Owners of small engraving machines fit a 500 W air-cooled spindle motor to the machine's upright Z carriage. They need a motor mount clamp that grips the motor's plain round case and comes with every fastener needed to fit it. They work alone with hand tools and have to square the motor sideways to the table. Later they slide it to a new height or take it out for service, and the mount must not lose its setting when they do. The machine cuts wood, plastics and light metals indoors, amid dust and vibration. A jammed cutter must not turn or shift the motor.

The maker is a small metal-machining firm. It has one operator on one shift for this product and can spend at most €5,000 on tooling.

| Item | Target or limit |
|---|---|
| Motor | Steel case, 52 mm h9; up to 12,000 rpm |
| Carriage | Flat aluminium plate; four M6 threads, 15 mm deep, 70 mm apart across the motor and 20 mm along it |
| Room | 100 mm across, 75 mm out from the carriage, 45 mm along the motor (vents beyond) |
| Mass with fasteners | 400 g at most |
| Holding, without slip | 500 N along or across the motor at the clamp; 5 N m about its axis; also with clamp and motor 40 K warmer than when fitted |
| Motor axis to carriage face | Parallel within 0.3 mm per 100 mm |
| Tightening | One hand key, 6 N m at most |
| Volume | 20,000 sets a year |
| Factory cost | €7 a set at most |

## Design

**What a jammed cutter asks of the grip**

At 500 W and 12,000 rpm the motor gives 500 / (2π × 200) = 0.4 N m. The 5 N m limit is over twelve times that, so the jam sets the grip, and steady cutting does not. On a 26 mm radius, 5 N m is 192 N of friction. The 500 N push is therefore the harder case.

The case may measure 51.926 to 52.000 mm. The clamp has to accept the largest case by hand and still close on the smallest. The mount must also stay fixed while the motor is loose, so fixing and gripping need separate screws.

**Four carriage threads, two jobs**

| Layout | Result |
|---|---|
| Saddle and loose cap, held by the four screws | Two pieces to machine. Easing the cap also frees the saddle, so the setting is lost. |
| One block, slit facing away from the carriage, with a cross screw | Needs a fifth screw and a thread in the block. Bore top at 59 mm, 5 mm of wall and a 10 mm head reach 74 mm of the 75 allowed, with no metal over the head. |
| One block, slit to one side and parallel to the carriage | The left pair of screws fixes the block and the right pair narrows the slit. No thread in the block and no extra screw. |

The third layout wins. All four holes are plain. Seen along the motor with the carriage below, the left screws press an unbroken column of metal onto the carriage. The right screws push the shoulder above the slit toward the carriage. That shoulder is the jaw, and the arch over the bore is its hinge and return spring.

**An arch that bends and comes back**

The free bore is held between 52.02 and 52.12 mm. Play on the motor is then 0.02 to 0.194 mm. I estimate that the jaw moves about 3.5 times the play at the screws, so up to 0.7 mm, and I allow 0.8 mm.

The crown has a 28 mm flat and two slopes. Its wall is 64 − 33 − 26.04 = 4.96 mm at the top and 5.3 mm at the thinnest place on the slopes. With an estimated stiffness of 420 N/mm, 0.8 mm of travel takes 336 N. The left slope carries the most bending: 336 N × 56 mm / (40 × 5.3² / 6 mm³) = about 100 MPa. The notch where the slope meets the shoulder raises this, so it gets a 2 mm radius. I estimate a peak there of about 160 MPa at 0.7 mm of travel, to be tested. Gripping also stretches the crown: 4.66 kN × 35 / 28.7 = 5.7 kN, about 27 MPa before the notch. That has to be added to the peak before release.

A thicker arch is no safer. For the same travel, stress grows with thickness, so 8 mm would see about 1.5 times as much.

The slit is 4.5 mm wide. At full travel its outer end still stands about 3.6 mm open, so the motor stops the jaw and the slit never closes. Where the slit meets the bore, a shallow scallop sets both lips back 0.16 mm, which keeps the sawn edges off the case.

**Choosing the metal by mass and spring**

The body's volume is about 94 cm³. In steel that is 740 g, nearly twice the limit for the whole set; in aluminium it is 255 g. Among extrusion alloys, 6063-T5 is easy to press but yields at about 110 MPa, below the estimated peak. 6061-T6 yields at about 240 MPa and is chosen.

**Screws, torque and what they hold**

The screw seats lie 49.6 mm above the soles. An M6 × 60 screw stands out 10.4 mm, and up to 11.1 mm at the jaw, which is over 1.7 diameters of thread. A 55 mm screw would reach only 5.4 mm and a 65 mm one would bottom in the 15 mm thread.

- **Left pair, 5 N m:** 5 / (0.2 × 0.006) = 4.2 kN each. At a friction of 0.15 the two hold the block with 1.26 kN.
- **Right pair, 3 N m:** 2.5 kN each. After the crown's 336 N, 4.66 kN reaches the motor. Friction on both sides of the case gives 2 × 0.15 × 4.66 = 1.4 kN, before any gain from the jaw's lever.

Under a left head the pressure is 4,200 / 31 mm² = 135 MPa. The full torque of a class 12.9 screw, about 16 N m, would give some 430 MPa and dent the aluminium, so the instructions must state the lower torques.

The holes are 7 mm, which leaves 0.5 mm of play each way for squaring. The seats are 11 mm across, so a 10 mm head still sits flat when its screw stands to one side.

**Feet and outline**

A relief 2 mm deep and 46 mm wide at the soles leaves two feet, each with a 19.5 mm wide sole. The block cannot rock on a high spot in the middle, and every screw passes through a foot. The web under the bore is 4.96 mm. The body is 84 mm wide over the shoulders and 88 mm over the feet. Its 40 mm length leaves 4.5 mm beyond each seat and stays clear of the vents.

**One section, cut like a loaf**

Crown, shoulders, steps and relief all run the full length, so one extrusion die forms them.

| Route for the body | Verdict |
|---|---|
| Mill from solid bar | A 90 × 65 × 44 mm blank weighs 695 g, and most of it becomes chips |
| Die casting | The die costs well over €5,000 |
| Hollow extrusion, sawn and milled | A blank weighs about 335 g; the die should fit the tooling budget, still to be costed |

The cost aim and the single operator settle it on extrusion. The die needs rounded corners, 0.5 mm here, and leaves 1 mm of stock in the bore and under the feet.

Blanks are sawn 44 mm long and milled in three set-ups:

1. Feet up: skim the soles, then drill and chamfer the holes.
2. Located on the soles and two holes: face the front end, relieve the lips, chamfer both mouths and fine-bore.
3. On the soles: cut the head seats, then saw the slit.

The slit comes last, so the bore is cut in a closed, stiff ring. The bore is cut to 52.08 mm. Anodising takes 0.01 mm, and 0.05 mm either way is left for the ring to spring when slit. The 0.8 mm chamfers lead the motor in.

| Piece | Count | Material | Process |
|---|---|---|---|
| Clamp body | 1 | Aluminium 6061-T6 | Extruded, sawn, milled, tumbled, clear anodised |
| Screw, ISO 4762 M6 × 60 | 4 | Steel, class 12.9, blackened | Bought |

**Fitting it to the machine**

The factory packs the body with its four screws. The user starts all four in the carriage, slides the motor in, sets its height and squares it. The left pair is tightened first, then the right pair in small alternating steps. To move the motor later, only the right pair is eased.

**Check against the brief**

| Target | Verdict |
|---|---|
| Motor fit | Met on the largest case, with 0.02 mm of play or more. Closing on the smallest is to be tested: 0.194 mm of play needs an estimated 0.7 mm of the 0.8 mm travel. |
| Carriage fit | Met: 70 × 20 mm pattern, 10.4 to 11.1 mm of screw in 15 mm of thread |
| Room | Met: 88 × 64 × 40 mm; the screw heads stay below the crown |
| Mass | Met: 255 g and four screws of about 16 g, 320 g in all |
| Holding | Met cold, by calculation: 1.4 kN at the motor; at the carriage 1.26 kN under the left foot and 2 × 0.15 × 2.5 = 0.75 kN under the right, each against half of the 500 N push. Warm: to be tested |
| Parallel axis | To be tested; the bore's 0.1 mm position zone over 40 mm allows 0.25 mm per 100 mm |
| Tightening | Met: 5 N m, one 5 mm key |
| Squaring, and keeping the setting | Met: 0.5 mm of play each way in the holes squares it sideways; the left pair stays tight when the motor moves |
| Volume | To be tested: 1,760 h a year / 20,000 leaves one operator about 5 min a set |
| Cost and tooling | Not costed. Extrusion, plain holes and stock screws serve them, but quotes and machine time must be set against €7 and €5,000 before release. |
| Dust and vibration | To be tested: only preload locks the screws, so a cutting run must show that both pairs keep their torque |

These weak spots stay open:

- **No stop for an empty clamp.** I estimate that the crown takes a permanent set from 1.05 mm of travel. That is 420 × 1.05 / 2 = 220 N a screw, or only about 0.3 N m. The right screws must never be tightened without a motor. Fingers can reach that torque, so the jaw still needs a stop that acts between 0.7 and 1.05 mm of travel.
- **Heat loosens the grip.** Aluminium grows more than the steel case. With the lever's help I estimate 4 kN cold and 1.4 kN at 40 K warmer. If the test shows under 500 N, the right pair needs more torque.
- **The right heads tilt.** At 0.7 mm of travel on a 45 mm arm, the seats lean 0.9° under them. The screws' bending and the pressure at the heads' edges are still to be worked out.
- **Fore-and-aft tilt needs shims** under the feet. None are packed; the buyer has to be asked whether to add them.

design.py (build123d, millimetres) builds the pieces and their assembly, and ends with product, the parts list, where each made piece names the folder of its shop programs. Its other words: bodies: what moves as one, the first standing still; joints: a tree, each at 0 in the pose drawn; followers: pushed along until they touch; order: each copy with the way it comes from, and how far; show: about six seconds of the product at work; stands: false if it is held, hung or bolted down; mounted: what a wall, door or bench holds; beside: lies by the product; hosted: borne by the machine named in part_of; part_of: the larger machine; limbs: a latch, tab or flap that bends as part of its piece; yearly: how many are made in a year; spec: the ratings, loads, sizes and flows of such a product; tolerances: datums, sizes and fits that matter, by piece.

FILE: design.py
"""Split clamp for a 52 mm, 500 W spindle motor, with its four screws."""
from math import asin, degrees, isclose

from build123d import *


# Body: X across, Y along the bore, Z up from the soles of the feet
LENGTH = 40
HEIGHT = 64
WIDTH = 84
SHOULDER_Z = 50
SHOULDER_BEVEL = 1
CROWN_FLAT = 28
CROWN_ROOT = 54
FOOT_WIDTH = 88
FOOT_HEIGHT = 16
FOOT_BEVEL = 1.5
RELIEF_WIDTH = 42
RELIEF_DEPTH = 2  # runs the whole length
DIE_RADIUS = 0.5
ROOT_RADIUS = 2  # eases the notch where the crown bends most
AXIS_Z = 33
MOTOR_D = 52  # its case is taken as ISO 286 h9
BORE_D = MOTOR_D + 0.08  # as bored: room for 0.01 of anodising, and for the ring to spring when it is slit
BORE_LIMITS = [-0.06, 0.04]  # of the free bore, slit and anodised
BORE_CHAMFER = 0.8  # the same at the rear mouth
SLIT = 4.5
LIP_RELIEF = 0.3  # a shallow scallop keeps the sawn edges of the slit off the motor
LIP_RADIUS = 11
LIP_X = BORE_D / 2 + LIP_RELIEF - LIP_RADIUS

# Mounting holes and the shallow seats of the screw heads
HOLE_D = 7  # ISO 273 coarse clearance for M6; plain right through
HOLE_CHAMFER = 0.3  # under the feet
HOLE_PITCH_X = 70
HOLE_PITCH_Y = 20
SEAT_D = 11  # wider than the head by the screw's play in its hole
SEAT_DEPTH = 0.4
SEAT_Z = SHOULDER_Z - SEAT_DEPTH
HOLES = [(i * HOLE_PITCH_X / 2, j * HOLE_PITCH_Y / 2) for i, j in ((-1, 1), (-1, -1), (1, -1), (1, 1))]

# The whole crown bends, so that the jaw turns about a point left of its middle
HINGE_X = -10
HINGE_Z = 60
JAW_TRAVEL = 0.4  # at the screws: 0.1 to 0.7 until tight, by the motor's fit
JAW_LIMIT = 0.8  # the empty clamp springs back from this; only a motor stops the jaw before it takes a set
JAW_ARM = HOLE_PITCH_X / 2 - HINGE_X
JAW_RATE = 420  # N/mm at the screws

# Screws: ISO 4762 M6 x 60; they go 10 to 11 into the ISO 261 M6 x 1 threads of the machine's Z carriage
SCREW_D = 6
SCREW_LENGTH = 60
SCREW_CLASS = "12.9"
SCREW_CHAMFER = 0.6
HEAD_D = 10
HEAD_HEIGHT = 6
SOCKET_AF = 5  # for an ISO 2936 key
SOCKET_DEPTH = 3.3
FIXING_PULL = 4200  # N in each left screw, at 5 N m
FAN = [(45, -24, 56), (50, -27.5, 39), (43.5, -37, 26), (45, -42.5, 5)]
LEAN = degrees(asin((HEAD_D - SCREW_D) / 2 / SCREW_LENGTH))
LIFT = 70

# What the motor may put on the clamp
RATED_FORCE = 500  # N
RATED_TWIST = 5000  # N mm


def outline(sole_stock=0):
    """The extruded section; the die leaves sole_stock under the feet, and the milled soles have sharp corners."""
    step = (FOOT_WIDTH - WIDTH) / 2
    half = [
        (RELIEF_WIDTH / 2, RELIEF_DEPTH),
        (RELIEF_WIDTH / 2 + RELIEF_DEPTH + sole_stock, -sole_stock),
        (FOOT_WIDTH / 2 - FOOT_BEVEL - sole_stock, -sole_stock),
        (FOOT_WIDTH / 2, FOOT_BEVEL),
        (FOOT_WIDTH / 2, FOOT_HEIGHT),
        (WIDTH / 2, FOOT_HEIGHT + step),
        (WIDTH / 2, SHOULDER_Z - SHOULDER_BEVEL),
        (WIDTH / 2 - SHOULDER_BEVEL, SHOULDER_Z),
        (CROWN_ROOT / 2, SHOULDER_Z),
        (CROWN_FLAT / 2, HEIGHT),
    ]
    with BuildSketch() as section:
        Polygon(*half, *[(-x, z) for x, z in reversed(half)], align=None)
        roots = section.vertices().filter_by(lambda v: isclose(abs(v.X), CROWN_ROOT / 2))
        others = section.vertices().filter_by(lambda v: abs(v.Y) > 0.01) - roots
        fillet(roots, ROOT_RADIUS)
        fillet([section.vertices().sort_by_distance(v)[0] for v in others], DIE_RADIUS)
    return section.sketch


def make_clamp_body():
    with BuildPart() as body:
        # Extruded section with the motor's bore
        with BuildSketch(Plane.XZ):
            add(outline())
            with Locations((0, AXIS_Z)):
                Circle(BORE_D / 2, mode=Mode.SUBTRACT)
        extrude(amount=LENGTH / 2, both=True)
        # Lead-in at both mouths
        chamfer(body.edges().filter_by(GeomType.CIRCLE).group_by(SortBy.RADIUS)[-1], BORE_CHAMFER)
        # Screw holes
        with Locations(*[(x, y, SHOULDER_Z) for x, y in HOLES]):
            CounterBoreHole(HOLE_D / 2, SEAT_D / 2, SEAT_DEPTH)
        chamfer(body.edges().group_by(Axis.Z)[0].filter_by(GeomType.CIRCLE), HOLE_CHAMFER)
        # The slit frees the right shoulder as a jaw; the crown is its hinge and spring
        with Locations((WIDTH / 2, 0, AXIS_Z)):
            Box(WIDTH, LENGTH, SLIT, mode=Mode.SUBTRACT)
        # Both lips of the slit fall back from the bore
        with BuildSketch(Plane.XZ), Locations((LIP_X, AXIS_Z)):
            Circle(LIP_RADIUS)
        extrude(amount=LENGTH / 2, both=True, mode=Mode.SUBTRACT)
    return body.part


def make_screw():
    with BuildPart() as screw:
        Cylinder(HEAD_D / 2, HEAD_HEIGHT, align=(Align.CENTER, Align.CENTER, Align.MIN))
        Cylinder(SCREW_D / 2, SCREW_LENGTH, align=(Align.CENTER, Align.CENTER, Align.MAX))
        rims = screw.edges().filter_by(GeomType.CIRCLE).sort_by(Axis.Z)
        chamfer([rims[0], rims[-1]], SCREW_CHAMFER)
        # Hexagon socket
        with BuildSketch(Plane.XY.offset(HEAD_HEIGHT)):
            RegularPolygon(SOCKET_AF / 2, 6, major_radius=False)
        extrude(amount=-SOCKET_DEPTH, mode=Mode.SUBTRACT)
    return screw.part


def fitting(name, lying, hole):
    tight = Pos(*hole, SEAT_Z - (JAW_TRAVEL if hole[0] > 0 else 0))
    head, tip = [[(place * Pos(Z=z)).position for place in (lying, tight)] for z in (0, -SCREW_LENGTH)]
    head_plane, tip_plane = [Plane((a + b) / 2, z_dir=b - a) for a, b in (head, tip)]
    pivot = head_plane.intersect(tip_plane)
    start, end = [(p - pivot.position).cross(pivot.direction) for p in head]
    return {"name": name, "type": "turn-slide", "on": "clamp", "moves": name, "loose": True,
            "at": pivot.position, "axis": [0, 0, 1], "about": start.cross(end).normalized(),
            "range": {"slide": [0, LIFT], "turn": [0, start.get_angle(end)]}, "after": {f"{name}.slide": LIFT}}


LYING = [Pos(x, y, SCREW_D / 2) * Rot(Z=heading) * Rot(Y=90 - LEAN) * Pos(Z=SCREW_LENGTH) for x, y, heading in FAN]

if __name__ == "__main__":
    clamp_body, screw = make_clamp_body(), make_screw()
    assembly = Compound(children=[
        Location((0, 0, 0)) * clamp_body,  # Clamp body-1
        *[place * screw for place in LYING],  # Screw
    ])

SCREWS = ["Screw-1", "Screw-2", "Screw-3", "Screw-4"]
FIXING, PINCHING = ["rear fixing screw", "front fixing screw"], ["front pinch screw", "rear pinch screw"]
JOINTS = {name: fitting(name, place, hole) for name, place, hole in zip(FIXING + PINCHING, LYING, HOLES)}


def put_in(name):
    return [{"move": {f"{name}.slide": LIFT}, "seconds": 0.3},
            {"move": {f"{name}.turn": JOINTS[name]["range"]["turn"][1]}, "seconds": 0.5},
            {"move": {f"{name}.slide": JAW_TRAVEL if name in PINCHING else 0}, "seconds": 0.4}]


product = {
    "name": "Spindle motor clamp, 52 mm",
    "yearly": 20000,
    "part_of": "engraving machine",
    "pieces": {
        "Clamp body": {"folder": "clamp_body", "material": "aluminium 6061-T6", "finish": "anodised aluminium"},
        "Screw": {"bought": f"ISO4762 M{SCREW_D}x{SCREW_LENGTH} {SCREW_CLASS}", "finish": "blackened steel", "hosted": True},
    },
    "bodies": {"clamp": ["Clamp body-1"], **{name: [copy] for name, copy in zip(JOINTS, SCREWS)}},
    "joints": list(JOINTS.values()),
    "limbs": [{"name": "jaw", "of": "Clamp body-1", "box": [[HINGE_X, -LENGTH, AXIS_Z], [WIDTH, LENGTH, HEIGHT + 1]],
               "at": [HINGE_X, 0, HINGE_Z], "axis": [0, 1, 0], "range": [0, degrees(JAW_LIMIT / JAW_ARM)]}],
    # The crown springs the jaw up against the pinch screws' heads, which drive it down
    "followers": [{"joint": "jaw", "between": ["jaw", "Screw-3"], "toward": -1}],
    # The set as it is sold; the user fits the screws
    "order": [{"put": ["Clamp body-1"]}, *[{"put": [copy], "from": [0, 0, 1], "travel": LIFT} for copy in SCREWS]],
    # The left pair fixes the block (5 N m); the right pair draws the jaw shut (3 N m), and is tightened only with the motor in
    "show": [*[step for name in JOINTS for step in put_in(name)],
             {"move": {f"{name}.slide": 0 for name in PINCHING}, "seconds": 1.5}],
    "stands": False,
    "mounted": ["Clamp body-1"],
    "beside": SCREWS,
    "tolerances": {"Clamp body": {
        "general": "ISO 2768-mK",
        # The soles and the two rear screw holes locate the body
        "datums": [[-HOLE_PITCH_X / 2, 0, 0], *[[x, y, FOOT_HEIGHT] for x, y in HOLES if y > 0]],
        "features": [{"at": [0, 0, AXIS_Z], "size": BORE_LIMITS, "position": 0.1, "ra": 1.6},
                     *[{"at": [x, y, FOOT_HEIGHT], "size": "H12", "position": 0.2} for x, y in HOLES]]}},
    "spec": {
        "grams": 320,
        "rpm": 12000,  # of the motor that it holds
        "mates": [["Clamp body-1", f"bore {MOTOR_D} for a spindle motor"],
                  ["Clamp body-1", f"holes {HOLE_PITCH_X} x {HOLE_PITCH_Y}"],
                  *[[copy, f"M{SCREW_D}"] for copy in SCREWS]],
        "loads": [{"on": "Clamp body-1", "newtons": round(newtons), "way": way, "at": at} for newtons, way, at in [
            # The motor pushes along the bore, to both sides, and away from the carriage into the crown
            (RATED_FORCE, [0, 1, 0], [0, 0, AXIS_Z - BORE_D / 2]),
            (RATED_FORCE, [-1, 0, 0], [-BORE_D / 2, 0, AXIS_Z]),
            (RATED_FORCE, [1, 0, 0], [BORE_D / 2, 0, AXIS_Z + SLIT]),
            (RATED_FORCE, [0, 0, 1], [0, 0, AXIS_Z + BORE_D / 2]),
            (RATED_TWIST / (MOTOR_D / 2), [0, 0, 1], [-BORE_D / 2, 0, AXIS_Z]),
            # The fixing screws press their seats
            *[(FIXING_PULL, [0, 0, -1], [x, y, SEAT_Z]) for x, y in HOLES if x < 0],
            # Of the pinch screws' 5 kN, the share that bends the crown; the motor bears the rest
            (JAW_RATE * JAW_LIMIT, [0, 0, -1], [HOLE_PITCH_X / 2, 0, SHOULDER_Z])]],
    },
}
